**Background**
We sell programming toys to schools and families. We need a construction kit of ball-shaped modules that plug together by hand. The starter set builds a two-wheeled robot that balances upright and is programmed from a tablet by radio. Children from six years use it on indoor floors and carpet, and rebuild it many times a day.

**Goals**
- Any module plugs onto any other at every quarter turn. One joint carries load, supply and data, and no cable shows.
- A joint pulls apart by hand with 15 to 30 N.
- Each driven wheel module carries 0.9 kg.
- Speed on carpet, fully loaded: at least 0.7 m/s.
- Running time: 50 minutes a charge. Charging takes under 3 hours from an ordinary 5 V, 1 A USB supply.
- Switched off, the robot can be laid down so that its control module stays off the floor.
- The wheels and the control module light up to show the program's state.

**Constraints**
- 20,000 kits a year, at a factory cost of 45 euros or less.
- The built robot fits a display box 200 mm wide, 200 mm high and 100 mm deep, and weighs at most 350 g without payload.
- At least 3 mm of floor clearance, standing or lying.
- The supply line is 7.4 V nominal, shared with modules planned for later.
- Toy safety to EN 71-1 and EN IEC 62115. It must still work after a fall of 0.75 m onto a hard floor.
- Carpet fluff must not stop the wheels.

We are a toy and small-electronics maker with our own assembly hall, plastics moulding, welding and printing. Outside suppliers offer toolmaking, die casting, sheet metal, turned and headed parts, rubber, foam, springs, circuit boards, batteries and motors.

# The design

**What the floor and the child ask of it**

I budget 300 g for the robot. With 0.9 kg on each drive ball it weighs 2.1 kg, or 20.6 N, so each wheel carries 10.3 N. Taking carpet resistance as 5 % of weight, the pair must push 1.03 N. On wheels of 34 mm radius that is 0.0175 N m each.

Balancing asks less, provided the payload's centre is level with the axle. I estimate a 40 g control ball 106 mm above the axle, and 32 g of hub and roller plug at 53 mm. Their moment is 0.058 N m × sin(lean), or 0.010 N m at 10 degrees.

The payload loads a joint most when its 9 N sit at the inner end of a drive ball, 29 mm from the wheel's plane. That gives 0.26 N m, and body weight brings it to 0.28 N m. A fall from 0.75 m brings 2.2 J.

**How big a ball**

The battery sets the size. Two cells give 7.4 V, and a 760 mAh pack measures 33 × 25.5 × 20.5 mm. In a 60 mm ball its cradle ends 18.2 mm from the centre, and the contact boards of the upper and lower sockets begin at 19.3 mm. Only 1.1 mm is left, so the cradle's end walls open for the 1.6 mm high cable headers.

A 70 mm ball would be roomier, but the robot would be 210 mm wide. About 225 g of mouldings and boards would also grow by a third, past the 350 g limit. I take 60 mm.

The control ball could sit straight on the battery ball. I put a 45 mm hub between them. It offers a free front socket for another ball (on its sides a ball would hit the wheels), and it raises the control ball from 61 to 106 mm above the axle, so the robot topples more slowly. Six contact boards of 8.7 mm radius stand 11.3 mm from the hub's centre and miss each other.

**Four conductors at every quarter turn**

Concentric contact rings would be the obvious answer. At a 2.2 mm pitch the fourth ring lies at 6.6 mm radius, which leaves less than 1 mm for guides in a 15.2 mm bore. Instead I use thirteen posts: one in the middle, four at 2.2 mm, and eight at 4.4 mm that alternate between the two data lines. Four spring pins find the right conductors in any position. The posts stand 0.9 mm below the face of their holes, and the ground pin is longer when free, so ground makes first.

The double-ended connector separates its duties:
- Four stiff guides seat on the bore's taper and carry bending. Their lands are about 5.25 mm apart, so 0.28 N m presses them with 53 N.
- Grooves in the guides close on four keys and take torque.
- Four sprung tongues hold the plug in. I estimate 21 N to release.

Sockets at a shell's pole are moulded into it. The four on the seam of the battery ball and of the hub would be split in half, so they are separate cups, pinched between the shells.

**Wheel load past the motor**

A common 12 × 10 mm gearmotor, ordered with a clip groove in its shaft and spark suppression, serves the cost target better than a special drive. At 40:1 it turns at 319 rpm and stalls at 0.094 N m; I allow 0.024 N m lasting.
- 100:1 would give 0.45 m/s, which is too slow.
- 30:1 would leave a lasting push of about 1.06 N against the 1.03 N needed.
- 50:1 is more common, but near the end of a charge, at 6.6 V, it would give only about 0.67 m/s (255 rpm × 6.6 / 7.4, less 38 rpm for the load).
- 40:1 gives about 1.4 N. At the carpet load it still turns at 260 rpm, or 0.93 m/s, at 7.4 V.

With the wheel hung on the motor's shaft, the tyre's plane would lie 15 mm behind the gearbox face, and every fall would lever on the small bushes. So the motor sits in a moulded carrier, and a 20 × 27 × 4 mm ball bearing runs round that carrier in the tyre's own plane. The shaft brings torque through its flat, and its clip keeps the hub on. The shaft also steadies the hub's outer end: a sideways push of 10 N at the floor loads it with about 17 N (10 N × 34 mm / 20 mm).

The lamps stay on the fixed driver board and shine through a clear polycarbonate wheel hub into a milky dome that turns with the wheel. No wire crosses the turning joint and no slip ring is needed.

Tyres of 68 mm lift the 60 mm balls clear of the floor.

**Lying down**

A plug in the hub's rear socket carries an acetal roller, 53 mm above the axle and 37 mm behind it. Laid back by about 79 degrees, the robot rests on both tyres and the roller, with the control ball 24 mm off the floor.

**Start buttons that survive a fall**

Each switch makes at 0.25 mm and is solid at 0.7 mm. Ribs stop the button at 0.5 mm, so a hard press goes into the ball.

**Power and leads**

The control board holds the radio and the inertial sensor for balancing, and each driver board reads its wheel's speed. Each motor at its lasting torque draws 0.23 A, the control board up to 0.2 A with its lamps and buzzer, and each driver's logic and lamps 0.1 A. That makes 0.86 A, and 0.76 Ah lasts 53 minutes. Charging 5.6 Wh from 5 W at 85 % takes 1.3 hours plus the final taper.

Inside each ball, four-wire leads with a plug at each end join the sockets and boards. They are long enough to plug while a shell is held off, and the slack coils inside.

**Tools for 20,000 kits**

Injection moulding suits this volume. Shells are ABS with 2 mm walls, lit turning parts are polycarbonate, and tyres are TPE. Both hub halves come from one mould, and eight cups from another. If a mould costs 10,000 euros, each one saved is worth 0.50 euros a kit in the first year. Foam pads are die cut and the roller's pin is headed from wire. Battery, motors, bearings, switches, spring pins, clips and screws are bought.

**Assembly and service**

1. Contact boards are heat-staked to their sockets.
2. The hub is plugged, closed and welded, since nothing in it needs service.
3. The battery ball takes switch, cups, cradle and pack, then closes with four screws from the rear, so the pack can be replaced.
4. Each drive ball takes its motor unit, bearing, hub, clip, cap, dome and tyre from outside.
5. The control ball takes carrier, board and buttons, and its dome snaps on.

**Check against the brief**

- Quarter turns, one joint, no visible cable: met. The roller plug has no socket, so it ends a chain.
- Release at 15 to 30 N: to be tested, new and worn by many rebuilds a day; estimate 21 N.
- 0.9 kg on each drive ball: not shown yet. The wheel load adds about 2.5 N at a carrier screw (10.3 N × 8 mm / 33 mm), and the plug's lands see 53 N; the stress at the guides' roots has still to be worked out. A payload carried above the axle must also be balanced: 30 mm up it asks 0.092 N m at 10 degrees (17.7 N × 30 mm × sin 10°), above the pair's lasting 0.048 N m. It needs a carrier level with the axle, not in the model yet, and a test.
- 0.7 m/s loaded: open, to be tested on carpet. It is 0.93 m/s at 7.4 V and 0.80 m/s at 6.6 V (319 rpm × 6.6 / 7.4, less 59 rpm for the load), or 0.74 m/s with the 0.010 N m for balancing added (less 76 rpm). That passes by 6 % on an assumed carpet resistance, to be measured before the ratio is fixed. The pair's lasting push is about 1.4 N, above the 1.03 N needed, or 1.32 N with balancing. The 40:1 ratio is less common and may cost more.
- 50 minutes: 53 by calculation. The margin is thin, so to be tested. It leaves out the motors' no-load current and the cells' ageing, which must be added.
- Charging under 3 hours: to be tested; 1.3 hours plus taper.
- Laid down, control ball clear: met, 24 mm. If the robot falls forward, it lands on the control ball.
- Lights: the domes are milky, but the lamps aren't drawn; their places and brightness must be settled.
- Box: met, 180.2 wide, 170 high, 78.5 deep.
- Mass: 300 g is a budget against 350 g; the pieces have yet to be summed.
- Clearance: met, 5 mm upright and 4 mm lying.
- 7.4 V: met by two cells. The current isn't: with both motors stalled the boards draw 2.2 A (2 × 0.9 + 0.2 + 2 × 0.1) from a 2 A line, so the drivers' limit must drop to leave later modules a share.
- Toy standards and fall: to be tested, above all whether so thin a bearing still runs smoothly and the motor's bushes bear sideways knocks.
- Fluff: to be tested. Running gaps of 0.6 to 0.8 mm, a little more at the tyre's lip once it is stretched, are the only seal.
- 20,000 a year: moulding suits it, but machine and assembly hours must be worked out.
- Cost: not costed, so open against 45 euros until parts, tools and labour are added up. The motor's common size, shared moulds and absence of slip rings serve it.

Some weak spots stay open. Several socket fits are 0.02 mm tight and need their steel tuned at try-out. A stalled motor presses the hub's flat with about 43 MPa at its edge (3 × 94 N mm / (5.25 mm × 1.12² mm²)), so the driver cuts a standing wheel after a second. Should the flat wear, the hub needs a metal insert. The drive dome needs a press, at an estimated 325 N. Each listening board raises the data line's low level, to an estimated 0.9 V with four boards against a limit of 1.0 V, so later modules get a weaker pull-up, of ten times the resistance. Each then adds about 0.02 V (0.9 V / 4 / 10), and no more than four of them fit under the limit, by 0.01 V on an estimate: the first four boards need weaker pull-ups too.

design.py (build123d, millimetres) builds the pieces and their assembly, and ends with product, the parts list, where each made piece names the folder of its shop programs. Its other words: bodies: what moves as one, the first standing still; joins: how the copies of a body hold; joints: a tree, each at 0 in the pose drawn; holds_by: the pair that keeps a setting, or hand, or load; stops: copies that meet at the end of a range; couples: gears, screws, belts and cables; rolls: how it runs on the floor; cables: drawn only; order: each copy with the way it comes from, and how far; show: about six seconds of the product at work; along: threaded on before the wire is fixed; yearly: how many are made in a year; spec: the ratings, loads, sizes and flows of such a product; drives: what moves each axis; balances: it walks, flies, swims or balances; unit: two parts of one bought reducer or screw. Part 1 of 2:

FILE: design.py
"""A construction kit, built as the two-wheel balancer: battery ball, two drive balls, hub, control ball and roller plug."""
from functools import cache
from math import copysign, cos, radians, sin, sqrt, tan

from build123d import *


# ---- Balls and stack
BALL_R, HUB_R, WALL = 30, 22.5, 2
BALL_FACE, HUB_FACE = 29, 21  # centre of a ball to the mouth of its sockets
COLLAR_R, COLLAR_T = 10.25, 3
STACK = BALL_FACE + COLLAR_T + HUB_FACE
HALF_TRACK = 2 * BALL_FACE + COLLAR_T
DRAFT, MOULD_TURN = 0.75, -45
FIT = 0.05  # play a side between mouldings that locate each other
SLACK = 0.2  # room for the tolerances of a stack of mouldings
BEAD = 0.35  # how far a dome's snap catches
SHUT_OFF = 4  # the lean of a window's edges, along which a mould's halves shut on each other
VESTIGE = 0.5  # room for what is left of a gate
PINCH = 0.02  # interference of mouldings that must not knock; their steel is tuned at try-out

# ---- Socket, depths from its mouth
RIM_R, BORE_R, CUP_R, ISLAND_R = 9.4, 7.6, 9, 5.7
ISLAND_DEPTH = 5.3
GROOVE_DEPTH, SEAT_DEPTH, BORE_DRAFT = 7.8, 8.7, 0.55
HOLE_PITCH, HOLE_D, HOLE_MOUTH_D = 2.2, 1.2, 1.6
HOLE_FLARE = 0.35  # at the back of each hole; it leads the contact post in and clears its solder
KEY_W, KEY_R, KEY_DEPTH, BRIDGE_W = 1.4, 6.3, 1.9, 1.1
CATCH_W, CATCH_R, CATCH_DEPTH = 2.4, 7.2, 5.3
CATCH_RAMP = 45  # the backs of catch and barb, from the axis; a barb still clicks in where the two lengths stray by 0.2
FLANGE_R, FLANGE_FLAT, FLANGE_TOP, FLANGE_FOOT, SADDLE_DEPTH = 10.5, 9.7, 2.3, 3.5, 4.6
FLANGE_SEAT_R = FLANGE_R + 0.1
FLANGE_GATE = FLANGE_SEAT_R - VESTIGE  # two smaller flats, which keep the gate off the seat
PEG_D, PEG_X, PEG_PROUD, PEG_HEAD_D, PEG_HEAD_H = 1.4, 7.4, 2.1, 2.6, 0.7  # heat stakes of the contact board
CONTACT_R, CONTACT_T = 8.7, 1  # contact board
POST_D, POST_H = 1, 2.5  # its thirteen gilt contact posts, which stand up in the island's holes
BACKING_X, BACKING_POSTS = 4.8, [(7, 3), (-7, -3)]  # where ribs or posts bear on its back, clear of headers and stakes
CONTACT_BACK = SEAT_DEPTH + CONTACT_T
DIAGONALS = (45, 135, 225, 315)
# the holes of each conductor, as radius and angles: the same in all four positions of a plug
CONTACTS = {"GND": (0, (0,)), "VBUS": (HOLE_PITCH, (0, 90, 180, 270)), "SDA": (2 * HOLE_PITCH, (90, 180, 270, 0)), "SCL": (2 * HOLE_PITCH, (225, 315, 45, 135))}

# ---- Connector
FINGER_R, FINGER_BORE_R, FINGER_L = BORE_R - 0.15, ISLAND_R + 0.1, GROOVE_DEPTH - SLACK
ROOT_LAND, TIP_LAND, GROOVE_MOUTH = 1.5, (5.2, 6.8), 1  # where the guides bear in the bore, and the length of a key groove's lead-in
STIFF_BORE_R, STIFF_L, CROSS_W, CROSS_OFF = 5.2, ISLAND_DEPTH - SLACK, 1.2, -1.55  # the cross runs off centre, between the pins
TONGUE_T, TONGUE_SLIT, TONGUE_BARB, TONGUE_PRELOAD = 1.15, 1.1, 0.3, 0.06
PIN_BARREL_D, PIN_BARREL_L, PIN_BARB_D, PIN_PLUNGER_D = 1.2, 13, 1.3, 0.8
PIN_L = COLLAR_T + 2 * (SEAT_DEPTH - POST_H)
PIN_PRELOAD, GROUND_PRELOAD = 0.6, 1  # at each end; set free, the live pins end 0.8 inside the guides and the ground pin 0.4

# ---- Headers, all on the boards' undersides: x, y and turn of each; unturned, its wires leave toward +y and pin 1 lies toward -x
PLUG_PITCH, PLUG_H, PLUG_REACH, PLUG_RISE = 1.2, 1.6, 2.6, 1  # Molex Pico-EZmate, pressed on from above: 2.5 A
PACK_PLUG_PITCH, PACK_PLUG_H, PACK_PLUG_REACH, PACK_PLUG_RISE = 1.5, 2, 3.4, 1.4  # Molex Pico-Lock 1.5, slid in from the side: 3 A
CONTACT_PLUGS = [(0, 2.9, 0), (0, -2.9, 180)]
DRIVER_PLUG, CONTROL_PLUG = (0, -14, 90), (0, 13.5, 90)
FEED_PLUGS, SWITCH_PLUG, PACK_PLUG = [(-7.2, 8.5, 180), (7.2, 8.5, 180)], (0, 11.5, 180), (-3.5, -9, -90)

# ---- Screws for plastics
SCREW_D, PILOT_D, CLEAR_D, BOSS_D = 2, 1.6, 2.2, 4.6
BOARD_T, PLATE_T = 1.2, 1.6

# ---- Hub
STEP_H, STEP_ARC = 1.5, 24  # step joint of hub and battery shells
WELD_RIDGE = 0.4  # energy director
CORE_H, CORE_BAR, CORE_POST_D, CORE_TAB_R = 5, 1.2, 1.6, 12

# ---- Battery ball; the shells' z runs from the seam to the pole
SHELL_SCREWS = [(x, y) for x in (-14, 14) for y in (-21, 21)]
SCREW_WELL_D, EAR_T, SHADOW_GAP = 4.4, 1.2, 0.2
LINE_W, LINE_FROM, LINE_TO = 0.5, 17, 70  # grooves on the meridians, in degrees from the pole
SLOT_L, SLOT_W, SLOT_BLEND, KNOB_D, SWITCH_TRAVEL = 10.2, 7.2, 0.4, 6.8, 3
KNOB_SEAT, SWITCH_SEAT, SWITCH_HOLES, SWITCH_PLATE_T, LEVER_W = 26.2, 22.2, 19, 0.5, 3
PACK_W, PACK_L, PACK_T, PACK_HEAD = 25.5, 33, 20.5, 3  # two wrapped 102530 cells; the head holds their tabs and protection board
PAD_W, PAD_CORNER, PAD_T, PAD_SQUEEZED = 18, 2, 3, 2.1  # the two pads give another 2 mm as the cells swell
CRADLE_WALL, CRADLE_PLAY, CRADLE_CORNER, CRADLE_GAP, CRADLE_GAP_FROM = 1.2, 0.5, 2, 8, 13
POWER_R, POWER_TOP, POWER_T = 17, 21.6, 1
POWER_SCREWS = [(-11.5, 0), (11.5, 0)]
GUIDE_R, GUIDE_W, GUIDE_ARC, GUIDE_SEAT = 6.6, 1.4, 96, 26.6
USB_W, USB_H, USB_MOUTH_W, USB_MOUTH_H = 7.5, 2.5, 6.9, 1.85  # micro-USB B
USB_L = 7.2  # the upright socket

# ---- Control ball
BUTTON_D, BUTTON_TOP = 10, 30.7
BUTTON_SEAT, BUTTON_FLANGE, BUTTON_STEM, BUTTON_TRAVEL, BUTTON_PLAY = 27.3, 1.1, 25.25, 0.5, 0.3
STOP_RIB_FROM, STOP_RIB_Y, STOP_RIB_W, STOP_RIB_TIP = 22.7, 3, 1.4, 3.1
TACT_AT, TACT_STROKE, TACT_PEGS, TACT_PEG_HOLE = 23.1, 0.7, 4.25, 0.9  # the switch makes at 0.25 and the button stops before it is solid
LIP_R, BEAD_R, LIP_H, LIP_GAP, HOOK_Z, HOOK_RAMP = 27, 28.3, 3, 32, 1.85, 40  # the four hooks that hold the dome
ARCH_APEX, ARCH_FOOT, ARCH_FROM, ARCH_W, ARCH_H = 9.4, 4.6, 9, 0.5, 0.15  # the four pointed arches on each half
CONTROL_R, CONTROL_FLAT, CONTROL_TOP = 26.4, 25.2, -1.6
CARRIER_R, CARRIER_SEAT, CARRIER_SCREW_R = 22.5, 12, 19
BOSS_ANGLES, POST_ANGLES = (90, 210, 330), (30, 150, 270)
DATA_USB_MOUTH, DATA_USB_L, DATA_TAB_W = 29, 5, 9.6  # Molex 105017-0001; a micro-B plug's 5.4 nose reaches 4.4 past its mouth and needs 3.5
DATA_TAB_END = DATA_USB_MOUTH - 0.7
SOUND_SLOT_W, SOUND_SLOTS_X = 1.4, (7, 9.5, 12)

# ---- Drive ball; z runs along the axle from the tyre's middle outward
TYRE_R, TYRE_W, TREAD_W, TYRE_EDGE_R, TYRE_LIP_R = 34, 20, 17.6, 32, 28.8
RIBS, RIB_W, RIB_H, TYRE_BEAD = 54, 1.7, 0.8, 0.35
RIM_IN, RIM_OUT, RIM_W, TYRE_STRETCH = 28.9, 30.4, 16.4, 0.6
SKIRT_R, SKIRT_FROM, SKIRT_TO = 28.3, 10.3, 4
RECESS_R, RECESS_FLOOR, RECESS_BLEND, CAP_R, CAP_TOP = 7.2, 26.6, 0.6, 5.5, 29.1
MOTOR_W, MOTOR_H, MOTOR_FRONT, GEARBOX_L, MOTOR_L, MOTOR_SCREWS = 10, 12, 15, 9, 24, 9  # N20 gearmotor
SHAFT_D, SHAFT_FLAT, SHAFT_L, GEAR_RATIO = 3, 1, 10, 40
BEARING_ID, BEARING_OD, BEARING_W, BEARING_PITCH = 20, 27, 4, 23.5  # 6704
SEAT_LAND, SEAT_PRESS = 2.8, 0.04  # a bearing's seat: its length without draft, and its interference
CRUSH, CRUSH_RIBS, CRUSH_D = 0.1, 12, 1  # ribs that the ring crushes: they grip where the seat comes out loose
MOUNT_SEAT, MOUNT_SCREW_R, NOSE_T = 8, 22, 1.4
DRIVER_R, DRIVER_NOTCH_R, DRIVER_TOP = 22, 3.2, -13.6
DRIVER_SCREWS, DRIVER_POST_D = [(-14, 0), (14, 0)], 2.4
MOTOR_WIRE_Y, TERMINAL_Y = 8.5, 4.8
SPOKES, SPOKE_W, SPOKE_TOP, BELL_TOP, CLIP_SEAT = 6, 5, 3.5, 19.8, 23.3
DOME_CATCH_Z, DOME_SKIRT_R, LEDGE_ARC, LEDGE_ANGLES = 5.8, 28.3, 16, range(22, 360, 360 // SPOKES)
SPOKE_ANGLES, DOME_NOTCH = range(0, 360, 360 // SPOKES), 1.4
HUB_WALL, SPOKE_RIB, SPOKE_FOOT, SPOKE_BLEND = 1.5, 1.3, -1.8, 0.6
HUB_GATE_H = 1.1  # on the rim, from the top of the spokes outward
DOME_CREST_Z, DOME_GATE_ARC = 4.8, 24

# ---- Roller plug; z runs from the hub's socket backward
TRAY_W, TRAY_H, TRAY_OVAL, TRAY_CORNER, TRAY_RIM, TRAY_APEX, TRAY_WALL = 30.4, 36, 44.6, 2.5, 5, 16, 1.5
GRIPS, GRIP_PITCH, GRIP_D, TRAY_RING_R = 8, 1.8, 1.2, 12
WELL_W, WELL_H = 13.6, 16
ROLLER_D, ROLLER_W, ROLLER_PIN_D, ROLLER_PIN_HOLE, CHEEKS_W = 15, 12, 2, 2.1, 19
RIVET_HEAD_D, RIVET_HEAD_H, RIVET_TAIL = 2.9, 0.8, 1.6

WIRE_D, PACK_WIRE_D, LEAD_BEND = 0.7, 1, 4  # 28 AWG and 24 AWG
AXLE = TYRE_R


def rise(radius, r):
    """Height of a sphere at the distance r from its axis."""
    return sqrt(radius**2 - r**2)


def polar(r, angle):
    return (r * cos(radians(angle)), r * sin(radians(angle)))


def lean(height):
    """What the draft takes off a wall of that height."""
    return abs(height) * tan(radians(DRAFT))


def section(*points):
    """A closed section in the XZ plane. A point with a third value is reached by an arc of that radius, clockwise if positive."""
    with BuildSketch(Plane.XZ) as sketch:
        with BuildLine():
            for a, b in zip(points, points[1:] + points[:1]):
                RadiusArc(a[:2], b[:2], b[2]) if len(b) == 3 else Line(a[:2], b[:2])
        make_face()
    return sketch.sketch


def post(d, root, tip, lead_in=0):
    """A drafted round post or core pin, d across at its tip, with a chamfer of lead_in flaring out at its root."""
    r, way = d / 2 + lean(tip - root), 1 if tip > root else -1
    foot = [(r + lead_in, root), (r, root + way * lead_in)] if lead_in else [(r, root)]
    with BuildPart() as pin:
        revolve(section((0, root), *foot, (d / 2, tip), (0, tip)), Axis.Z)
    return pin.part


def pilot(mouth, floor):
    """The cored hole for a thread-forming screw."""
    return post(PILOT_D - lean(floor - mouth), mouth, floor, lead_in=0.3)


def web(x0, x1, width, root, tip, taper=DRAFT):
    """A drafted rib along X, that wide at its root."""
    with BuildPart() as rib:
        with BuildSketch(Plane.XY.offset(root)):
            with Locations(((x0 + x1) / 2, 0)):
                Rectangle(x1 - x0, width)
        extrude(amount=tip - root, taper=taper)
    return rib.part


def circles(part, z):
    """The round edges of a part at that height, from the smallest to the largest."""
    return part.edges().filter_by(GeomType.CIRCLE).filter_by_position(Axis.Z, z - 0.01, z + 0.01).sort_by(SortBy.RADIUS)


def turned(*angles):
    return Locations(*[Rot(0, 0, angle) for angle in angles])


# ======== The socket that every module shares


def bore(depth):
    """The socket's radius at that depth."""
    return BORE_R - (depth - 0.3) * tan(radians(BORE_DRAFT))


def catch_back(r):
    """Height of a catch's sloped back at that radius; the mouth is at z = 0."""
    return -CATCH_DEPTH - (r - CATCH_R) / tan(radians(CATCH_RAMP))


def socket_outline(face):
    """The socket's section from its rim down the bore, over the island and out along its back."""
    return [(BORE_R + 0.7, face), (BORE_R + 0.3, face), (BORE_R, face - 0.3), (bore(GROOVE_DEPTH), face - GROOVE_DEPTH), (ISLAND_R + 0.05, face - GROOVE_DEPTH),
            (ISLAND_R, face - ISLAND_DEPTH - 0.2), (ISLAND_R - 0.2, face - ISLAND_DEPTH), (0, face - ISLAND_DEPTH), (0, face - SEAT_DEPTH), (CUP_R - 0.1, face - SEAT_DEPTH)]


def pole_outline(radius, face):
    """A socket moulded into the pole of a shell, from the outer sphere to the inner one, with the fine ring round its rim."""
    edge = rise(radius, RIM_R + 0.15)
    return [(RIM_R + 0.15, edge, -radius), (RIM_R - 0.1, edge - 0.15), (RIM_R - 0.3, edge + 0.15), *socket_outline(face), (CUP_R + 0.1, rise(radius - WALL, CUP_R + 0.1))]


@cache
def socket_ribs(staked):
    """Four keys with their bridges to the island, four catches and the two pegs for the contact board, as moulded or as staked; the mouth is at z = 0."""
    with BuildPart() as key:
        with BuildSketch(Plane.XY.offset(-GROOVE_DEPTH - 0.2)):
            SlotCenterToCenter(2, KEY_W)
        extrude(amount=GROOVE_DEPTH + 0.2 - KEY_DEPTH, taper=DRAFT)
        fillet(key.edges().group_by(Axis.Z)[-1], 0.5)
    with BuildPart() as catch:
        extrude(section((BORE_R + 0.3, -0.3), (BORE_R - 0.05, -0.3), (CATCH_R + 0.05, -0.9), (CATCH_R, -CATCH_DEPTH - 0.3), (BORE_R + 0.3, catch_back(BORE_R + 0.3) - 0.3)), CATCH_W / 2, both=True)
    with BuildPart() as peg:
        head = [(PEG_D / 2, 0), (PEG_HEAD_D / 2, 0), (PEG_HEAD_D / 2, PEG_HEAD_H / 2), (PEG_HEAD_D / 2 - 0.4, PEG_HEAD_H), (0, PEG_HEAD_H)]
        stud = [(PEG_D / 2, PEG_PROUD - 0.2), (PEG_D / 2 - 0.2, PEG_PROUD), (0, PEG_PROUD)]
        revolve(section((0, -SEAT_DEPTH + 0.3), (PEG_D / 2, -SEAT_DEPTH + 0.3), *[(r, -CONTACT_BACK - z) for r, z in (head if staked else stud)]), Axis.Z)
    with BuildPart() as ribs:
        with PolarLocations(KEY_R + 1 + KEY_W / 2, 4):
            add(key.part)
        with turned(0, 90, 180, 270):
            add(web(ISLAND_R - 0.3, KEY_R + 1, BRIDGE_W, -GROOVE_DEPTH - 0.1, -ISLAND_DEPTH - 0.3))
        with turned(*DIAGONALS):
            add(catch.part)
        Cylinder(CUP_R - 0.5, 20, mode=Mode.INTERSECT)
        with GridLocations(2 * PEG_X, 0, 2, 1):
            add(peg.part)
    return ribs.part


def catch_windows():
    """The windows in the floor through which the mould forms the sloped backs of the catches."""
    with BuildPart() as window:
        add(web(CATCH_R - 0.65, BORE_R + 0.2, CATCH_W + 0.4, -SEAT_DEPTH, -CATCH_DEPTH))
        extrude(section((CATCH_R, -CATCH_DEPTH), (CUP_R, -CATCH_DEPTH), (CUP_R, catch_back(CUP_R))), CATCH_W, both=True, mode=Mode.SUBTRACT)
    with BuildPart() as windows:
        with turned(*DIAGONALS):
            add(window.part)
    return windows.part


HOLE_PLACES = [polar(r, angle) for r, angles in CONTACTS.values() for angle in angles]


@cache
def socket_holes():
    with BuildPart() as hole:
        top = -ISLAND_DEPTH
        revolve(section((0, top + 0.1), (HOLE_MOUTH_D / 2 + 0.05, top + 0.1), (HOLE_D / 2 + 0.03, top - 0.35), (HOLE_D / 2, HOLE_FLARE - SEAT_DEPTH),
                        (HOLE_D / 2 + HOLE_FLARE + 0.1, -SEAT_DEPTH - 0.1), (0, -SEAT_DEPTH - 0.1)), Axis.Z)
    with BuildPart() as holes:
        with Locations(*HOLE_PLACES):
            add(hole.part)
        add(catch_windows())
    return holes.part


def finish_socket(face, staked):
    """Adds keys, catches, pegs and holes to the socket of the part being built."""
    with Locations((0, 0, face)):
        add(socket_ribs(staked))
        add(socket_holes(), mode=Mode.SUBTRACT)


@cache
def cup_seats(face):
    """The four keyed grooves on a shell's seam. They wedge a cup's flange, and the two shells pinch its flats as they are drawn shut."""
    top, foot = FLANGE_TOP + PINCH / 2, FLANGE_FOOT - PINCH / 2
    with BuildPart() as seat:
        revolve(section((0, 2), (RIM_R, 2), (RIM_R, -top + 0.03), (FLANGE_SEAT_R, -top - 0.035), (FLANGE_SEAT_R, -foot + 0.035),
                        (CUP_R + FIT, -foot - 0.05), (CUP_R + FIT, -SADDLE_DEPTH - 1), (0, -SADDLE_DEPTH - 1)), Axis.Z)
        Box(30, 2 * (FLANGE_FLAT - PINCH), 30, mode=Mode.INTERSECT)
    with BuildPart() as seats:
        with Locations(*[Rot(0, 0, angle) * Rot(90, 0, 0) * Pos(0, 0, face) for angle in (0, 90, 180, 270)]):
            add(seat.part)
    return seats.part


def saddles(radius, face):
    """The four pads inside a half shell into which the cups' grooves are cut."""
    middle = radius - WALL / 2
    with BuildPart() as pads:
        revolve(section((0, 0), (0, middle), (middle, 0, middle)), Axis.Z)
        with BuildSketch():
            Rectangle(2 * (face - SADDLE_DEPTH), 2 * (face - SADDLE_DEPTH))
        extrude(amount=radius, taper=DRAFT, mode=Mode.SUBTRACT)
    return pads.part


def step_joint(radius, top, span, play=0, ridge=0):
    """One segment of a seam's tongue, or with play of its rebate, centred on X; ridge is the height of an energy director on its tip."""
    inner, outer = radius - WALL - 6 * play, radius - WALL / 2 - FIT + play
    middle = (inner + outer) / 2 - 0.1
    director = [(middle + 0.25, top), (middle, top - ridge), (middle - 0.25, top)] if ridge else []
    with BuildPart() as segment:
        revolve(section((inner, 0), (outer, 0), (outer, top - (0.3 if top > 0 else -0.3)), (outer - 0.15, top), *director, (inner, top)), Axis.Z, span)
    return segment.part.rotate(Axis.Z, -span / 2)


def as_moulded(piece):
    """A piece that seats the four cups lies with these on the diagonals, so that it is gated between two of them."""
    with BuildPart() as laid:
        with turned(MOULD_TURN):
            add(piece)
    return laid.part


def make_socket_cup(staked=True):
    with BuildPart() as cup:
        revolve(section((RIM_R, -0.55), *socket_outline(0), (CUP_R, -FLANGE_FOOT - 0.05), (FLANGE_R, -FLANGE_FOOT + 0.03), (FLANGE_R, -FLANGE_TOP - 0.03), (RIM_R, -FLANGE_TOP + 0.03)), Axis.Z)
        Box(2 * FLANGE_GATE, 2 * FLANGE_FLAT, 30, mode=Mode.INTERSECT)
        ring = 1.5 * HOLE_PITCH  # fine ring between the two circles of holes
        revolve(section((ring - 0.2, -ISLAND_DEPTH), (ring + 0.2, -ISLAND_DEPTH), (ring, -ISLAND_DEPTH - 0.2)), Axis.Z, mode=Mode.SUBTRACT)
        finish_socket(0, staked)
    return cup.part


def make_contact_board():  # the contact posts stand on its top and two headers lie under it, all surface-mounted
    with BuildPart() as board:
        with BuildSketch():
            Circle(CONTACT_R)
            with GridLocations(2 * PEG_X, 0, 2, 1):
                Circle((PEG_D + 0.1) / 2, mode=Mode.SUBTRACT)
        extrude(amount=CONTACT_T)
    return board.part


# ======== Connector


def finger_slots():
    """The four grooves that close on the taper of the socket's keys, and the slits that free the tongues; the plug's root is at z = 0 and it points down."""
    key_w = KEY_W - 2 * lean(GROOVE_DEPTH + 0.2 - FINGER_L)
    with BuildPart() as groove:
        add(web(KEY_R - 0.15, COLLAR_R - 2, key_w, -FINGER_L, 0))
        add(web(STIFF_BORE_R, KEY_R, key_w, -FINGER_L, -STIFF_L))
        with BuildSketch(Plane.XY.offset(-FINGER_L)):
            with Locations((STIFF_BORE_R, 0)):
                Rectangle(COLLAR_R - 2 - STIFF_BORE_R, key_w + 0.6, align=(Align.MIN, Align.CENTER))
        extrude(amount=GROOVE_MOUTH, taper=20)
    with BuildPart() as slots:
        with turned(0, 90, 180, 270):
            add(groove.part)
        with turned(*DIAGONALS):
            add(web(STIFF_BORE_R - 1.45, COLLAR_R - 2, CATCH_W + 2 * TONGUE_SLIT, -FINGER_L, 0))
    return slots.part


@cache
def fingers():
    """Four stiff guides, tied by a cross, seat on the bore's taper by two lands, carry bending and torque, and shroud the pins.
    Four tongues between them stay sprung against the socket's catches and draw the collar onto the rim: about 15 N in, and 21 N out."""
    flat, crest = CATCH_R - FIT, CATCH_R + TONGUE_BARB
    ramp = [(r, catch_back(r - TONGUE_PRELOAD)) for r in (flat, crest)]
    root_land = [(bore(depth) - PINCH / 2, -depth) for depth in (0, ROOT_LAND)]
    tip_land = [(bore(depth) + PINCH / 2, -depth) for depth in TIP_LAND]
    with BuildPart() as tongue:
        extrude(section((flat - TONGUE_T - 0.3, 0), (flat + 0.3, 0), (flat, -0.4), *ramp, (crest, -FINGER_L + 1.3), (crest - 0.6, -FINGER_L),
                        (flat - 0.7 * TONGUE_T, -FINGER_L), (flat - TONGUE_T, -0.4)), CATCH_W, both=True)
        add(web(0, COLLAR_R, CATCH_W + 0.1, 0, -FINGER_L), mode=Mode.INTERSECT)
    with BuildPart() as plug:
        revolve(section((STIFF_BORE_R, 0), *root_land, (FINGER_R, -ROOT_LAND - 0.4), (FINGER_R, 0.4 - TIP_LAND[0]), *tip_land, (FINGER_R - 0.25, -FINGER_L),
                        (FINGER_BORE_R + 0.3, -FINGER_L), (FINGER_BORE_R + 0.03, 0.5 - FINGER_L), (FINGER_BORE_R, -STIFF_L), (STIFF_BORE_R + lean(STIFF_L), -STIFF_L)), Axis.Z)
        add(finger_slots(), mode=Mode.SUBTRACT)
        with Locations(Pos(0, CROSS_OFF), Pos(CROSS_OFF, 0) * Rot(0, 0, 90)):
            add(web(-STIFF_BORE_R - 0.3, STIFF_BORE_R + 0.3, CROSS_W, 0, 0.3 - STIFF_L))
        with turned(*DIAGONALS):
            add(tongue.part)
    return plug.part


GROUND_PLACE, *LIVE_PLACES = PIN_PLACES = [polar(r, angles[0]) for r, angles in CONTACTS.values()]


def make_connector():
    half, edge = COLLAR_T / 2, 1.25
    with BuildPart() as connector:
        revolve(section((0, half), (BORE_R + 0.2, half), (BORE_R + 0.7, half - 0.02), (COLLAR_R - edge, edge), (COLLAR_R, 0, edge), (COLLAR_R - edge, -edge, edge),
                        (BORE_R + 0.7, -half + 0.02), (BORE_R + 0.2, -half), (0, -half)), Axis.Z)
        with Locations(Pos(0, 0, -half), Pos(0, 0, half) * Rot(0, 0, 90) * Rot(180, 0, 0)):
            add(fingers())
        with Locations(*PIN_PLACES):
            Hole(PIN_BARREL_D / 2)  # the spring pins' barbs bite in here
    return connector.part


def make_spring_pin():  # held by flange and barb; drawn as fitted, its tips on the contact posts
    tip, flange, r, R = PIN_L / 2, COLLAR_T / 2, PIN_PLUNGER_D / 2, PIN_BARREL_D / 2
    barrel, barb = PIN_BARREL_L / 2, PIN_BARB_D / 2
    with BuildPart() as pin:
        revolve(section((0, tip), (r - 0.15, tip), (r, tip - 0.3), (r, barrel), (R, barrel - 0.2), (R, flange + 0.5), (R + 0.15, flange + 0.5), (R + 0.15, flange), (R, flange),
                        (R, 0.8), (barb, 0.8), (barb, -0.4), (R, -1.2), (R, -barrel + 0.2), (r, -barrel), (r, -tip + 0.3), (r - 0.15, -tip), (0, -tip)), Axis.Z)
    return pin.part


def make_ground_pin():  # longer when free, so that ground makes first and breaks last
    return make_spring_pin()


# ======== Hub


def make_hub_shell(staked=True):
    """Both halves come from one mould: each has two tongues and two rebates. As moulded, each tongue carries the ridge that the weld melts down."""
    with BuildPart() as shell:
        revolve(section((HUB_R, 0), *pole_outline(HUB_R, HUB_FACE), (HUB_R - WALL, 0, HUB_R - WALL)), Axis.Z)
        add(saddles(HUB_R, HUB_FACE))
        add(cup_seats(HUB_FACE), mode=Mode.SUBTRACT)
        with turned(*DIAGONALS[::2]):
            add(step_joint(HUB_R, -STEP_H - (0.1 if staked else 0), STEP_ARC - 4, ridge=0 if staked else WELD_RIDGE))
        with turned(*DIAGONALS[1::2]):
            add(step_joint(HUB_R, STEP_H + 0.1, STEP_ARC - 3, FIT), mode=Mode.SUBTRACT)
        finish_socket(HUB_FACE, staked)
    return as_moulded(shell.part)


def make_hub_core():  # a grid that backs all six contact boards beside their headers; they pinch it, and two bar ends on each keep it from turning
    reach = HUB_FACE - CONTACT_BACK + PINCH
    with BuildPart() as core:
        with BuildSketch():
            with turned(0, 90, 180, 270), Locations((0, BACKING_X)):
                Rectangle(2 * reach, CORE_BAR)
        extrude(amount=CORE_H / 2, both=True, taper=1)
        with GridLocations(2 * BACKING_X, 2 * BACKING_X, 2, 2):
            add(post(CORE_POST_D, 0, reach))
            add(post(CORE_POST_D, 0, -reach))
        with turned(-MOULD_TURN):  # a tab in the free room between two boards takes the gate
            add(web(sqrt(2) * BACKING_X, CORE_TAB_R, CORE_BAR, 0, CORE_BAR))
    return as_moulded(core.part)


# ======== Battery ball


def battery_half(bosses):
    """What the front and rear shells share: wall, cup seats, shadow gap and the grooves on the four meridians."""
    inner = BALL_R - WALL
    with BuildPart() as groove:
        with BuildSketch(Plane.XY):
            Polygon((BALL_R - LINE_W / 2, 0), (BALL_R + LINE_W / 2, -LINE_W), (BALL_R + LINE_W / 2, LINE_W), align=None)
        revolve(axis=Axis((0, 0, 0), (0, -1, 0)), revolution_arc=LINE_TO - LINE_FROM)
    with BuildPart() as shell:
        add(bosses)
        revolve(section((0, 0), (0, inner + WALL / 2), (inner + WALL / 2, 0, inner + WALL / 2)), Axis.Z, mode=Mode.INTERSECT)
        revolve(section((BALL_R - SHADOW_GAP, 0), (rise(BALL_R, SHADOW_GAP), SHADOW_GAP), (0, BALL_R, -BALL_R), (0, inner), (inner, 0, inner)), Axis.Z)
        add(saddles(BALL_R, BALL_FACE))
        add(cup_seats(BALL_FACE), mode=Mode.SUBTRACT)
        with Locations(*[Rot(0, 0, angle) * Rot(0, LINE_TO - 90, 0) for angle in (0, 90, 180, 270)]):
            add(groove.part, mode=Mode.SUBTRACT)
    return shell.part


def make_battery_front():
    with BuildPart() as bosses:
        for x, y in SHELL_SCREWS:
            with Locations(Plane((x, y, 0), x_dir=(x, y, 0)).location):
                add(post(BOSS_D - 0.4, BALL_R, EAR_T))
                add(web(0, 5, 2.6, BALL_R, EAR_T))
        with GridLocations(SWITCH_HOLES, 0, 2, 1):
            add(post(BOSS_D - 0.4, BALL_R, SWITCH_SEAT))
        with BuildSketch(Plane.XY.offset(KNOB_SEAT)):
            SlotOverall(SLOT_L + 2.4, SLOT_W + 2.4)
        extrude(amount=4)
    with BuildPart() as shell:
        add(battery_half(bosses.part))
        with turned(*DIAGONALS):
            add(step_joint(BALL_R, -STEP_H, STEP_ARC))
        with Locations(*SHELL_SCREWS):
            add(pilot(EAR_T, 11.5), mode=Mode.SUBTRACT)
        with GridLocations(SWITCH_HOLES, 0, 2, 1):
            add(pilot(SWITCH_SEAT, SWITCH_SEAT + 5.05), mode=Mode.SUBTRACT)
        add(knob_slot(), mode=Mode.SUBTRACT)
        fillet([edge for edge in shell.edges(Select.LAST) if edge.bounding_box().min.Z > BALL_R - 1], SLOT_BLEND)
    return as_moulded(shell.part)


def knob_slot():
    with BuildPart() as slot:
        with BuildSketch(Plane.XY.offset(BALL_R + 1)):
            SlotOverall(SLOT_L + 0.1, SLOT_W + 0.1)
        extrude(amount=KNOB_SEAT - BALL_R - 1, taper=DRAFT)
    return slot.part


def guide_outline(width):
    with BuildSketch() as outline:
        with BuildLine():
            arc = CenterArc((0, 0), GUIDE_R, 90 - GUIDE_ARC / 2, GUIDE_ARC)
        SlotArc(arc, width)
    return outline.sketch


def rear_openings():
    """Screw wells, charging port and the two lamp windows, all formed from outside."""
    with BuildPart() as openings:
        with Locations(*SHELL_SCREWS):
            add(post(SCREW_WELL_D - 0.3, BALL_R, EAR_T + PLATE_T))
            add(post(CLEAR_D, EAR_T + PLATE_T, EAR_T))
        with BuildSketch(Plane.XY.offset(BALL_R + 1)):
            RectangleRounded(USB_W + 0.6, USB_H + 0.6, 0.8)
        extrude(amount=GUIDE_SEAT - BALL_R - 1, taper=DRAFT)
        for angle in (0, 180):
            loft([guide_outline(GUIDE_W + play).moved(Pos(0, 0, z) * Rot(0, 0, angle)) for play, z in ((0.1, GUIDE_SEAT), (0.2, BALL_R + 1))], ruled=True)
    return openings.part


def make_battery_rear():
    with BuildPart() as bosses:
        with Locations(*SHELL_SCREWS):
            add(post(SCREW_WELL_D + 2.2, BALL_R, EAR_T))
        with Locations(*POWER_SCREWS):
            add(post(BOSS_D - 0.4, BALL_R, POWER_TOP))
        add(post(2 * rise(BALL_R - WALL, GUIDE_SEAT) + 0.6, BALL_R - 1.5, GUIDE_SEAT))
    with BuildPart() as shell:
        add(battery_half(bosses.part))
        with turned(*DIAGONALS):
            add(step_joint(BALL_R, STEP_H + SLACK, STEP_ARC + 1, FIT), mode=Mode.SUBTRACT)
        with Locations(*POWER_SCREWS):
            add(pilot(POWER_TOP, POWER_TOP + 4.6), mode=Mode.SUBTRACT)
        add(rear_openings(), mode=Mode.SUBTRACT)
    return as_moulded(shell.part)


def make_power_knob():
    top, flange = BALL_R - 0.2, KNOB_SEAT - 0.1
    with BuildPart() as knob:
        with BuildSketch(Plane.XY.offset(flange)):
            RectangleRounded(SLOT_L + 1.2, SLOT_W + 2, 1.5)
        extrude(amount=-1.1)
        add(post(KNOB_D, flange, top))
        fillet(knob.edges().group_by(Axis.Z)[-1], 0.4)
        with BuildSketch(Plane.XZ):  # six grip ribs
            with Locations((0, top)), GridLocations(0.9, 0, 6, 1):
                Circle(0.25)
        ribs = extrude(amount=KNOB_D / 2, both=True, mode=Mode.PRIVATE)
        add(ribs & Cylinder(KNOB_D / 2 - 0.5, 4 * BALL_R, mode=Mode.PRIVATE))
        with BuildSketch(Plane.XY.offset(flange - 1.1)):  # socket for the switch's lever
            RectangleRounded(LEVER_W + 2.2, LEVER_W + 2.2, 1)
        extrude(amount=SWITCH_SEAT + 0.1 - flange + 1.1)
        with BuildSketch(Plane.XY.offset(SWITCH_SEAT + 0.1)):
            Rectangle(LEVER_W + 0.2, LEVER_W + 0.2)
        extrude(amount=top - 1.4 - SWITCH_SEAT - 0.1, taper=0.5, mode=Mode.SUBTRACT)
    return knob.part


def make_slide_switch():
    with BuildPart() as switch:
        with BuildSketch():
            RectangleRounded(SWITCH_HOLES + 4.2, 7.2, 1)
            with GridLocations(SWITCH_HOLES, 0, 2, 1):
                Circle(CLEAR_D / 2, mode=Mode.SUBTRACT)
        extrude(amount=-SWITCH_PLATE_T)
        Box(13, 7, 5.5, align=(Align.CENTER, Align.CENTER, Align.MAX))
        Box(LEVER_W + SWITCH_TRAVEL + 0.1, LEVER_W + 0.1, 1, align=(Align.CENTER, Align.CENTER, Align.MAX), mode=Mode.SUBTRACT)
        with Locations((0, 0, -2)):
            Box(LEVER_W + SWITCH_TRAVEL + 4.4, 5.1, 2.1, mode=Mode.SUBTRACT)
        with Locations((0, 0, -6.5)), GridLocations(4, 0, 3, 1):
            Box(0.5, 1.6, 2)
    return switch.part


def make_switch_lever():
    with BuildPart() as lever:
        with Locations((0, 0, -2)):
            Box(LEVER_W + 4, 5, 2)
        with Locations((0, 0, 2)):
            Box(LEVER_W, LEVER_W, 6)
    return lever.part


def make_light_guide():
    with BuildPart() as guide:
        loft([guide_outline(GUIDE_W - less).moved(Pos(0, 0, z)) for less, z in ((0, GUIDE_SEAT), (0.1, BALL_R + 1))], ruled=True)
        revolve(section((0, 0), (0, BALL_R), (BALL_R, 0, BALL_R)), Axis.Z, mode=Mode.INTERSECT)
        extrude(guide_outline(GUIDE_W + 1.2).moved(Pos(0, 0, GUIDE_SEAT)), -2)  # flange and feet
        with Locations(*[polar(GUIDE_R, 90 + side * GUIDE_ARC / 2) for side in (-1, 1)]):
            add(post(1.6, GUIDE_SEAT - 1, POWER_TOP + SLACK))
    return guide.part


def make_cradle():  # one of two like halves
    floor, w, l = PACK_T / 2 + PAD_SQUEEZED, PACK_W + 2 * CRADLE_PLAY, PACK_L + 2 * CRADLE_PLAY
    reach = BALL_FACE - CONTACT_BACK - SLACK
    with BuildPart() as cradle:
        with BuildSketch():
            RectangleRounded(w + 2 * CRADLE_WALL, l + 2 * CRADLE_WALL, CRADLE_CORNER + CRADLE_WALL)
        extrude(amount=floor + CRADLE_WALL, taper=DRAFT)
        fillet(cradle.edges().group_by(Axis.Z)[-1], 1.5 * CRADLE_WALL)
        with BuildSketch():  # two ribs behind each contact board, which pass either side of its headers
            with turned(0, 90, 180, 270), Locations((0, BACKING_X)):
                Rectangle(2 * reach, CRADLE_WALL)
        extrude(amount=3)
        with BuildSketch():  # ears under the shell screws
            for x, y in SHELL_SCREWS:
                SlotCenterPoint((0.9 * x, 0.85 * y), (x, y), 4.8)
            with Locations(*SHELL_SCREWS):
                Circle(CLEAR_D / 2, mode=Mode.SUBTRACT)
        extrude(amount=EAR_T)
        with BuildSketch():
            RectangleRounded(w, l, CRADLE_CORNER)
        extrude(amount=floor, taper=DRAFT, mode=Mode.SUBTRACT)
        fillet(cradle.edges(Select.LAST).group_by(Axis.Z)[-1], CRADLE_WALL / 2)
        add(cradle_notches(), mode=Mode.SUBTRACT)
    return cradle.part


def cradle_notches():
    """Gaps in the end walls for the headers of the top and bottom sockets, their leads and the pack's."""
    top = PACK_T / 2 + PAD_SQUEEZED + CRADLE_WALL
    with BuildPart() as notches:
        with turned(90, 270):
            add(web(CRADLE_GAP_FROM, BALL_FACE, CRADLE_GAP + 2 * top * tan(radians(SHUT_OFF)), top, 0, taper=SHUT_OFF))
    return notches.part


def make_foam_pad():
    with BuildPart() as pad:
        with BuildSketch():
            RectangleRounded(PAD_W, PAD_W, PAD_CORNER)
        extrude(amount=PAD_T)
    return pad.part


def make_pack():
    with BuildPart() as pack:
        with Locations((0, -PACK_HEAD / 2, -PACK_T / 4), (0, -PACK_HEAD / 2, PACK_T / 4)):
            add(rounded_block(PACK_W, PACK_L - PACK_HEAD, PACK_T / 2))
        with Locations((0, PACK_L / 2 - PACK_HEAD)):
            add(rounded_block(PACK_W - 1, 2 * PACK_HEAD, PACK_T - 1))
    return pack.part


def rounded_block(*size):
    with BuildPart() as block:
        Box(*size)
        fillet(block.edges(), 1.2)
    return block.part


def make_power_board():
    with BuildPart() as board:
        with BuildSketch():
            Circle(POWER_R)
            with Locations(*POWER_SCREWS):
                Circle(CLEAR_D / 2, mode=Mode.SUBTRACT)
        extrude(amount=POWER_T)
    return board.part


def usb_socket(length):
    """A micro-USB B receptacle with its mouth toward +z."""
    with BuildPart() as socket:
        with BuildSketch():
            RectangleRounded(USB_W, USB_H, 0.5)
        extrude(amount=length)
        with BuildSketch(Plane.XY.offset(length)):
            mouth = Rectangle(USB_MOUTH_W, USB_MOUTH_H)
            chamfer(mouth.vertices().group_by(Axis.Y)[0], 0.75)
            with Locations((0, 0.3)):
                Rectangle(5, 0.6, mode=Mode.SUBTRACT)
        extrude(amount=-3.6, mode=Mode.SUBTRACT)
    return socket.part


def make_charging_socket():
    return usb_socket(USB_L)


# ======== Control ball; the shell's z runs from the seam to its socket, the dome's from the seam up


@cache
def arches():
    """The four fine pointed arches that stand on each half of the control ball."""
    outer, inner = BALL_R + ARCH_H, BALL_R - 0.5
    foot = rise(outer, ARCH_FROM)
    with BuildPart() as lines:
        with BuildSketch():
            with turned(0, 90, 180, 270):
                Polygon((ARCH_APEX, ARCH_APEX), (ARCH_FOOT, BALL_R), (ARCH_FOOT + ARCH_W, BALL_R), (ARCH_APEX + 0.8 * ARCH_W, ARCH_APEX + 0.8 * ARCH_W),
                        (BALL_R, ARCH_FOOT + ARCH_W), (BALL_R, ARCH_FOOT), align=None)
        extrude(amount=BALL_R, both=True)
        revolve(section((foot + 0.05, ARCH_FROM - 3), (foot, ARCH_FROM), (RIM_R + 1, rise(outer, RIM_R + 1), -outer), (RIM_R + 1, rise(inner, RIM_R + 1)),
                        (rise(inner, ARCH_FROM), ARCH_FROM, inner)), Axis.Z, mode=Mode.INTERSECT)
    return lines.part


def seam_openings(side):
    """The seats of the two buttons, and the data port between the buzzer's slots; side is 1 for the dome and -1 for the shell."""
    r, outer_stop, inner_stop = BUTTON_D / 2, BUTTON_SEAT + BUTTON_PLAY, BUTTON_SEAT - BUTTON_FLANGE - BUTTON_TRAVEL
    with BuildPart() as seat:
        revolve(section((0, BALL_R + 2), (r + 0.15, BALL_R + 2), (r + 0.15, outer_stop + 0.1), (r + 1.2, outer_stop + 0.03), (r + 1.2, inner_stop), (0, inner_stop)), Axis.Z)
    with BuildPart() as openings:
        with Locations(Rot(0, 90, 0), Rot(0, -90, 0)):
            add(seat.part)
        with BuildSketch(Plane.XZ.offset(-23)):
            with Locations((0, side * (CONTROL_TOP + USB_H / 2))):
                RectangleRounded(USB_W + 0.8, USB_H + 0.8, 0.6)
                with Locations(*[(way * x, 0) for x in SOUND_SLOTS_X for way in (-1, 1)]):
                    RectangleRounded(SOUND_SLOT_W, USB_H + 0.8, 0.6)
        extrude(amount=-8)
        if side < 0:  # pocket for the board's tab
            with BuildSketch(), Locations((0, DATA_TAB_END + 0.15)):
                RectangleRounded(DATA_TAB_W + 2 * SLACK, 5, 0.6, align=(Align.CENTER, Align.MAX))
            extrude(amount=BOARD_T - CONTROL_TOP + SLACK)
    return openings.part


def stop_ribs():
    """Two ribs behind each button in the shell, and two in the dome: its flange lands on them, so that a hard press or a fall goes into the ball and not into the switch."""
    middle = BALL_R - WALL / 2
    with BuildPart() as ribs:
        with turned(0, 180), GridLocations(0, 2 * STOP_RIB_Y, 1, 2):
            add(web(STOP_RIB_FROM, BALL_R, STOP_RIB_W, rise(middle, STOP_RIB_FROM), STOP_RIB_TIP))
        revolve(section((0, 0), (0, middle), (middle, 0, middle)), Axis.Z, mode=Mode.INTERSECT)
    return ribs.part


def hook_ramp(r):
    """Height above the seam of the ramp on which the hooks draw the dome down; it lets the dome strip off its core."""
    return HOOK_Z - (BEAD_R + BEAD - r) / tan(radians(HOOK_RAMP))


def make_control_shell(staked=True):
    inner = BALL_R - WALL
    with BuildPart() as shell:
        with turned(*BOSS_ANGLES), Locations((CARRIER_SCREW_R, 0)):
            add(post(BOSS_D - 0.2, BALL_R, CARRIER_SEAT))
        revolve(section((0, 0), (0, inner + WALL / 2), (inner + WALL / 2, 0, inner + WALL / 2)), Axis.Z, mode=Mode.INTERSECT)
        lip = [(LIP_R - 0.15, rise(inner, LIP_R - 0.15), inner), (LIP_R, -LIP_H), (BEAD_R - 0.3, -LIP_H), (BEAD_R + BEAD, -HOOK_Z - 0.35), (BEAD_R + BEAD, -HOOK_Z), (BEAD_R - FIT, -hook_ramp(BEAD_R - FIT)), (BEAD_R - FIT, 0)]
        revolve(section((BALL_R, 0), *pole_outline(BALL_R, BALL_FACE), *lip), Axis.Z)
        add(arches())
        add(stop_ribs())
        add(seam_openings(-1), mode=Mode.SUBTRACT)
        with Locations((0, 0, -LIP_H)):  # only four hooks are left of the lip, so that the dome can give between them
            Box(3 * BALL_R, LIP_GAP, 2 * LIP_H, mode=Mode.SUBTRACT)
            Box(LIP_GAP, 3 * BALL_R, 2 * LIP_H, mode=Mode.SUBTRACT)
        with turned(*BOSS_ANGLES), Locations((CARRIER_SCREW_R, 0)):
            add(pilot(CARRIER_SEAT, CARRIER_SEAT + 7.5), mode=Mode.SUBTRACT)
        finish_socket(BALL_FACE, staked)
    return shell.part


def make_control_dome():
    inner, groove = BALL_R - WALL, BEAD_R + BEAD + FIT
    with BuildPart() as dome:
        revolve(section((BALL_R, 0), (0, BALL_R, -BALL_R), (0, inner), (rise(inner, LIP_H + 0.6), LIP_H + 0.6, inner), (groove, HOOK_Z + 0.7), (groove, hook_ramp(groove)), (BEAD_R, hook_ramp(BEAD_R)), (BEAD_R, 0.4), (BEAD_R + 0.3, 0)), Axis.Z)
        add(arches())
        add(stop_ribs())
        add(seam_openings(1), mode=Mode.SUBTRACT)
    return dome.part


def make_start_button():
    """Its z is the distance from the ball's centre."""
    r = BUTTON_D / 2
    with BuildPart() as button:
        revolve(section((0, BUTTON_TOP), (r - 0.3, BUTTON_TOP - 0.25, 45), (r, BUTTON_TOP - 0.55, 0.31), (r + 0.04, BUTTON_SEAT), (r + 1, BUTTON_SEAT), (r + 1, BUTTON_SEAT - BUTTON_FLANGE),
                        (r - 1.2, BUTTON_SEAT - BUTTON_FLANGE), (r - 1.25, BUTTON_TOP - 1.6), (0.85, BUTTON_TOP - 1.5), (0.8, BUTTON_STEM), (0, BUTTON_STEM)), Axis.Z)
    return button.part


def make_tact_switch():  # pressed along -x; it stands on z = 0
    with BuildPart() as switch:
        with Locations((-0.05, 0, 1.65)):
            Box(2.6, 4.5, 3.3)
        with Locations((1.25, 0, -CONTROL_TOP)):
            Box(2 * (0.6 + TACT_STROKE), 2.1, 1.3, mode=Mode.SUBTRACT)
        with BuildSketch(), GridLocations(0, TACT_PEGS, 1, 2):  # locating pegs, which take the push
            Circle(TACT_PEG_HOLE / 2 - FIT)
        extrude(amount=0.5, both=True)
    return switch.part


def make_tact_plunger():
    with BuildPart() as plunger:
        with Locations((0.65, 0, -CONTROL_TOP)):
            Box(BUTTON_STEM - TACT_AT - 0.65, 2, 1.2, align=(Align.MIN, Align.CENTER, Align.CENTER))
    return plunger.part


def make_data_socket():
    return usb_socket(DATA_USB_L)

def make_board_carrier():  # also the lamps' reflector
    top = -CARRIER_SEAT + PLATE_T
    with BuildPart() as carrier:
        with BuildSketch(Plane.XY.offset(-CARRIER_SEAT)):
            Circle(CARRIER_R)
            with turned(*BOSS_ANGLES), Locations((CARRIER_SCREW_R, 0)):
                Circle(CLEAR_D / 2, mode=Mode.SUBTRACT)
            with Locations((0, CONTACT_R + 1)):  # way for the bus lead
                RectangleRounded(12, 9, 2, mode=Mode.SUBTRACT)
        extrude(amount=PLATE_T)
        with turned(*POST_ANGLES), Locations((CARRIER_SCREW_R, 0)):
            add(post(BOSS_D - 0.2, top, CONTROL_TOP - BOARD_T))
            add(pilot(CONTROL_TOP - BOARD_T, top - 0.4), mode=Mode.SUBTRACT)
        with Locations(*BACKING_POSTS):  # behind the contact board
            add(post(2, -CARRIER_SEAT, CONTACT_BACK - BALL_FACE + SLACK))
    return carrier.part


def make_control_board():
    with BuildPart() as board:
        with BuildSketch() as outline:
            Circle(CONTROL_R)
            Rectangle(2 * CONTROL_FLAT, 2 * BALL_R, mode=Mode.INTERSECT)
            Rectangle(DATA_TAB_W, DATA_TAB_END, align=(Align.CENTER, Align.MIN))  # carries the data socket out into the wall
            fillet([corner for corner in outline.vertices() if corner.Y > CONTROL_FLAT], 0.6)
            with GridLocations(2 * TACT_AT, TACT_PEGS, 2, 2):
                Circle(TACT_PEG_HOLE / 2, mode=Mode.SUBTRACT)
            with Locations(*[polar(CARRIER_SCREW_R, angle) for angle in POST_ANGLES]):
                Circle(CLEAR_D / 2, mode=Mode.SUBTRACT)
        extrude(amount=BOARD_T)
    return board.part


# ======== Drive ball; only the shell's z runs toward its socket


def make_drive_shell(staked=True):
    inner = BALL_R - WALL
    with BuildPart() as shell:
        with turned(*BOSS_ANGLES), Locations((MOUNT_SCREW_R, 0)):
            add(post(BOSS_D - 0.2, BALL_R, MOUNT_SEAT - 0.6))
            add(web(0, 6, 1.6, BALL_R, MOUNT_SEAT + 1))
        revolve(section((0, 0), (0, inner + 0.3), (inner + 0.3, 0, inner + 0.3)), Axis.Z, mode=Mode.INTERSECT)
        revolve(section((SKIRT_R, SKIRT_TO), (rise(BALL_R, SKIRT_FROM), SKIRT_FROM), *pole_outline(BALL_R, BALL_FACE), (rise(inner, SKIRT_FROM - 0.5), SKIRT_FROM - 0.5, inner),
                        (SKIRT_R - 1.5, SKIRT_TO)), Axis.Z)
        with turned(*BOSS_ANGLES), Locations((MOUNT_SCREW_R, 0)):
            add(pilot(MOUNT_SEAT - 0.6, MOUNT_SEAT + 8), mode=Mode.SUBTRACT)
        finish_socket(BALL_FACE, staked)
    return shell.part


def motor_pocket():
    """The room for the motor, which goes in from behind."""
    grown = 2 * (MOTOR_FRONT + MOUNT_SEAT) * tan(radians(0.5)) + 0.1
    with BuildPart() as pocket:
        with BuildSketch(Plane.XY.offset(-MOUNT_SEAT)):
            RectangleRounded(MOTOR_W + grown, MOTOR_H + grown, 0.5)
        extrude(amount=MOTOR_FRONT + MOUNT_SEAT, taper=0.5)
    return pocket.part


def crush_ribs(ring_d, way):
    """The ribs of a bearing's seat, with their lead-in toward +z; way is 1 on a journal and -1 in a bore."""
    r, foot = CRUSH_D / 2, -BEARING_W / 2
    with BuildPart() as rib:
        revolve(section((0, foot - 0.3), (r, foot - 0.3), (r, foot + SEAT_LAND), (r - 0.25, foot + SEAT_LAND + 0.8), (0, foot + SEAT_LAND + 0.8)), Axis.Z)
    with BuildPart() as ribs:
        with PolarLocations(ring_d / 2 + way * (CRUSH - r), CRUSH_RIBS):
            add(rib.part)
    return ribs.part


def make_motor_carrier():
    base, top, journal = -MOUNT_SEAT, -MOUNT_SEAT + PLATE_T, (BEARING_ID + SEAT_PRESS) / 2
    with BuildPart() as carrier:
        with BuildSketch(Plane.XY.offset(base)):
            Circle(16.6)
            with turned(*BOSS_ANGLES), Locations((MOUNT_SCREW_R - 4, 0)):
                SlotCenterToCenter(8, 6.8)
        extrude(amount=PLATE_T)
        with turned(*BOSS_ANGLES), Locations((MOUNT_SCREW_R, 0)):  # pads that centre on the shell's bosses
            add(post(6.2, top, top + 0.6))
            add(post(BOSS_D - 0.1, base, base + 0.6), mode=Mode.SUBTRACT)
            Hole(CLEAR_D / 2)
        with turned(*BOSS_ANGLES):  # ribs that take a push on the wheel to the bosses
            add(web(journal + 0.3, MOUNT_SCREW_R - 2.6, 1.4, top, top + 2.8))
        revolve(section((journal - 1.4, top), (journal + 1, top), (journal + 0.9, -BEARING_W / 2), (journal, -BEARING_W / 2), (journal, SEAT_LAND - BEARING_W / 2),
                        (journal - 0.05, BEARING_W / 2 - 0.2), (journal - 0.35, BEARING_W / 2 + 0.4), (journal - 1.28, BEARING_W / 2 + 0.4)), Axis.Z)
        add(crush_ribs(BEARING_ID, 1))
        with BuildSketch(Plane.XY.offset(top)):
            RectangleRounded(MOTOR_W + 3, MOTOR_H + 3, 1.5)
        extrude(amount=MOTOR_FRONT + NOSE_T - top, taper=0.5)
        with Locations(*DRIVER_SCREWS):
            add(post(BOSS_D - 0.2, base, DRIVER_TOP))
            add(pilot(DRIVER_TOP, base + 0.4), mode=Mode.SUBTRACT)
        with Locations(*BACKING_POSTS):  # they locate the driver board and back the contact board
            add(post(DRIVER_POST_D - 0.3, base, CONTACT_BACK - BALL_FACE + SLACK))
        add(motor_pocket(), mode=Mode.SUBTRACT)
        Hole(2.05)
        with GridLocations(0, MOTOR_SCREWS, 1, 2):
            Hole(0.9)
    return carrier.part


def make_gearmotor():  # its z = 0 is the gearbox face
    with BuildPart() as motor:
        with BuildSketch():
            RectangleRounded(MOTOR_W, MOTOR_H, 0.5)
        extrude(amount=-GEARBOX_L)
        with BuildSketch(Plane.XY.offset(-GEARBOX_L)):
            Circle(MOTOR_H / 2)
            Rectangle(MOTOR_W, MOTOR_H + 1, mode=Mode.INTERSECT)
        extrude(amount=GEARBOX_L - MOTOR_L)
        Cylinder(2, 1.4)
        with Locations((0, 0, -MOTOR_L - 0.7)), GridLocations(0, 2 * TERMINAL_Y, 1, 2):
            Box(1.5, 0.3, 1.4)
        Hole(0.53)
        revolve(section((0, 1), (1.53, 1), (1.53, -1), (3.05, -1), (3.05, -2.5), (2, -2.5), (2, -6), (0, -6)), Axis.Z, mode=Mode.SUBTRACT)
        revolve(section((0, -11), (4.1, -11), (4.1, -21), (0, -21)), Axis.Z, mode=Mode.SUBTRACT)
        with Locations((0, 0, -1.5)), GridLocations(0, MOTOR_SCREWS, 1, 2):
            Cylinder(0.8, 3, mode=Mode.SUBTRACT)
    return motor.part


def make_motor_shaft():  # ordered with a groove for the clip
    r, groove = SHAFT_D / 2, CLIP_SEAT - MOTOR_FRONT
    with BuildPart() as shaft:
        revolve(section((0, SHAFT_L), (r - 0.3, SHAFT_L), (r, SHAFT_L - 0.3), (r, groove + 0.65), (1.15, groove + 0.65), (1.15, groove), (r, groove), (r, -1.05), (3, -1.05), (3, -2.45), (0, -2.45)), Axis.Z)
        with Locations((SHAFT_FLAT, 0, 1.8)):
            Box(2, 4, SHAFT_L, align=(Align.MIN, Align.CENTER, Align.MIN), mode=Mode.SUBTRACT)
    return shaft.part


def make_motor_rotor():  # pinion, armature and the encoder's magnet disc
    disc = -MOTOR_L - 1.3
    with BuildPart() as rotor:
        revolve(section((0, -3), (1.5, -3), (1.5, -5.95), (0.5, -5.95), (0.5, -11.05), (4, -11.05), (4, -20.95), (0.5, -20.95), (0.5, disc), (4, disc), (4, disc - 1.6), (0, disc - 1.6)), Axis.Z)
    return rotor.part


def bearing_ring(seat, way):
    """One ring of the bearing, from its seat to the pitch circle."""
    half, pitch = BEARING_W / 2, BEARING_PITCH / 2 - way * 0.02
    edge = [(seat, half - 0.2), (seat + way * 0.2, half), (seat + way * 1.1, half), (seat + way * 1.1, half - 0.3), (pitch, half - 0.3), (pitch, 0.8), (pitch + 0.6, 0.4)]
    with BuildPart() as ring:
        revolve(section(*edge, *[(r, -z) for r, z in reversed(edge)]), Axis.Z)
    return ring.part


def make_bearing_inner():
    return bearing_ring(BEARING_ID / 2, 1)


def make_bearing_outer():
    return bearing_ring(BEARING_OD / 2, -1)


def make_driver_board():
    with BuildPart() as board:
        with BuildSketch():
            Circle(DRIVER_R)
            with Locations(*[polar(MOUNT_SCREW_R, angle) for angle in BOSS_ANGLES]):
                Circle(DRIVER_NOTCH_R, mode=Mode.SUBTRACT)
            with Locations(*DRIVER_SCREWS):
                Circle(CLEAR_D / 2, mode=Mode.SUBTRACT)
            with Locations(*BACKING_POSTS):
                Circle(DRIVER_POST_D / 2, mode=Mode.SUBTRACT)
        extrude(amount=BOARD_T)
    return board.part


def spoke(inner, outer):
    """A spoke of T section along X, rounded in all corners below its top."""
    under = SPOKE_TOP - HUB_WALL
    side = [(SPOKE_W / 2, SPOKE_TOP), (SPOKE_W / 2 - lean(HUB_WALL), under), (SPOKE_RIB / 2, under), (SPOKE_RIB / 2 - lean(under - SPOKE_FOOT), SPOKE_FOOT)]
    with BuildPart() as bar:
        with BuildSketch(Plane.YZ.offset(inner)) as tee:
            Polygon(*[(-y, z) for y, z in side], *reversed(side), align=None)
            fillet(tee.vertices().group_by(Axis.Y)[1].sort_by(Axis.X)[1:3], HUB_WALL / 2)
            fillet(tee.vertices().group_by(Axis.Y)[-2].sort_by(Axis.X)[::3] + tee.vertices().group_by(Axis.Y)[0], 0.4)
        extrude(amount=outer - inner)
    return bar.part


def make_wheel_hub():
    seat, half, ceiling = (BEARING_OD - SEAT_PRESS) / 2, RIM_W / 2, BELL_TOP - HUB_WALL
    catch = DOME_SKIRT_R + FIT
    with BuildPart() as ledge:  # the dome's barb snaps under it
        revolve(section((RIM_IN + 0.5, half), (catch + 0.3, half), (catch, half - 0.6), (catch, DOME_CATCH_Z), (RIM_IN + 0.5, DOME_CATCH_Z)), Axis.Z, LEDGE_ARC)
    with BuildPart() as hub:
        revolve(section((seat + 0.4, -BEARING_W / 2 - 0.5), (seat + 1.6, -BEARING_W / 2 - 0.5), (seat + 1.7, SPOKE_TOP), (seat + 0.4, SPOKE_TOP), (11.6, BELL_TOP),
                        (5.7, BELL_TOP), (5.65, BELL_TOP + 1), (4.6, BELL_TOP + 1), (4.55, BELL_TOP), (3.6, BELL_TOP), (3.55, CLIP_SEAT - SLACK), (0, CLIP_SEAT - SLACK), (0, MOTOR_FRONT + 2),
                        (2.65, MOTOR_FRONT + 2), (2.7, ceiling), (10.25, ceiling), (seat - 0.95, BEARING_W / 2), (seat, BEARING_W / 2),
                        (seat, BEARING_W / 2 - SEAT_LAND), (seat + 0.05, -BEARING_W / 2 + 0.1)), Axis.Z)
        fillet(circles(hub, BELL_TOP)[-1], 1.5 * HUB_WALL)
        fillet([*circles(hub, ceiling), circles(hub, SPOKE_TOP)[0]], HUB_WALL / 2)
        revolve(section((RIM_IN + 0.12, -half), (RIM_OUT - 0.15, -half), (RIM_OUT, SPOKE_TOP), (RIM_IN, SPOKE_TOP)), Axis.Z)
        with turned(*SPOKE_ANGLES):
            add(spoke(seat + 1, RIM_IN + 0.5))
        fillet(hub.edges(Select.NEW).filter_by_position(Axis.Z, SPOKE_FOOT - 0.1, SPOKE_TOP - 0.1), SPOKE_BLEND)
        revolve(section((RIM_IN - 0.12, SPOKE_TOP), (RIM_OUT, SPOKE_TOP), (RIM_OUT - 0.1, half), (RIM_IN - 0.05, half)), Axis.Z)
        with turned(*LEDGE_ANGLES):
            add(ledge.part)
        with Locations(Rot(180, 0, 0)):
            add(crush_ribs(BEARING_OD, -1))
        add(shaft_bore(), mode=Mode.SUBTRACT)
    return hub.part
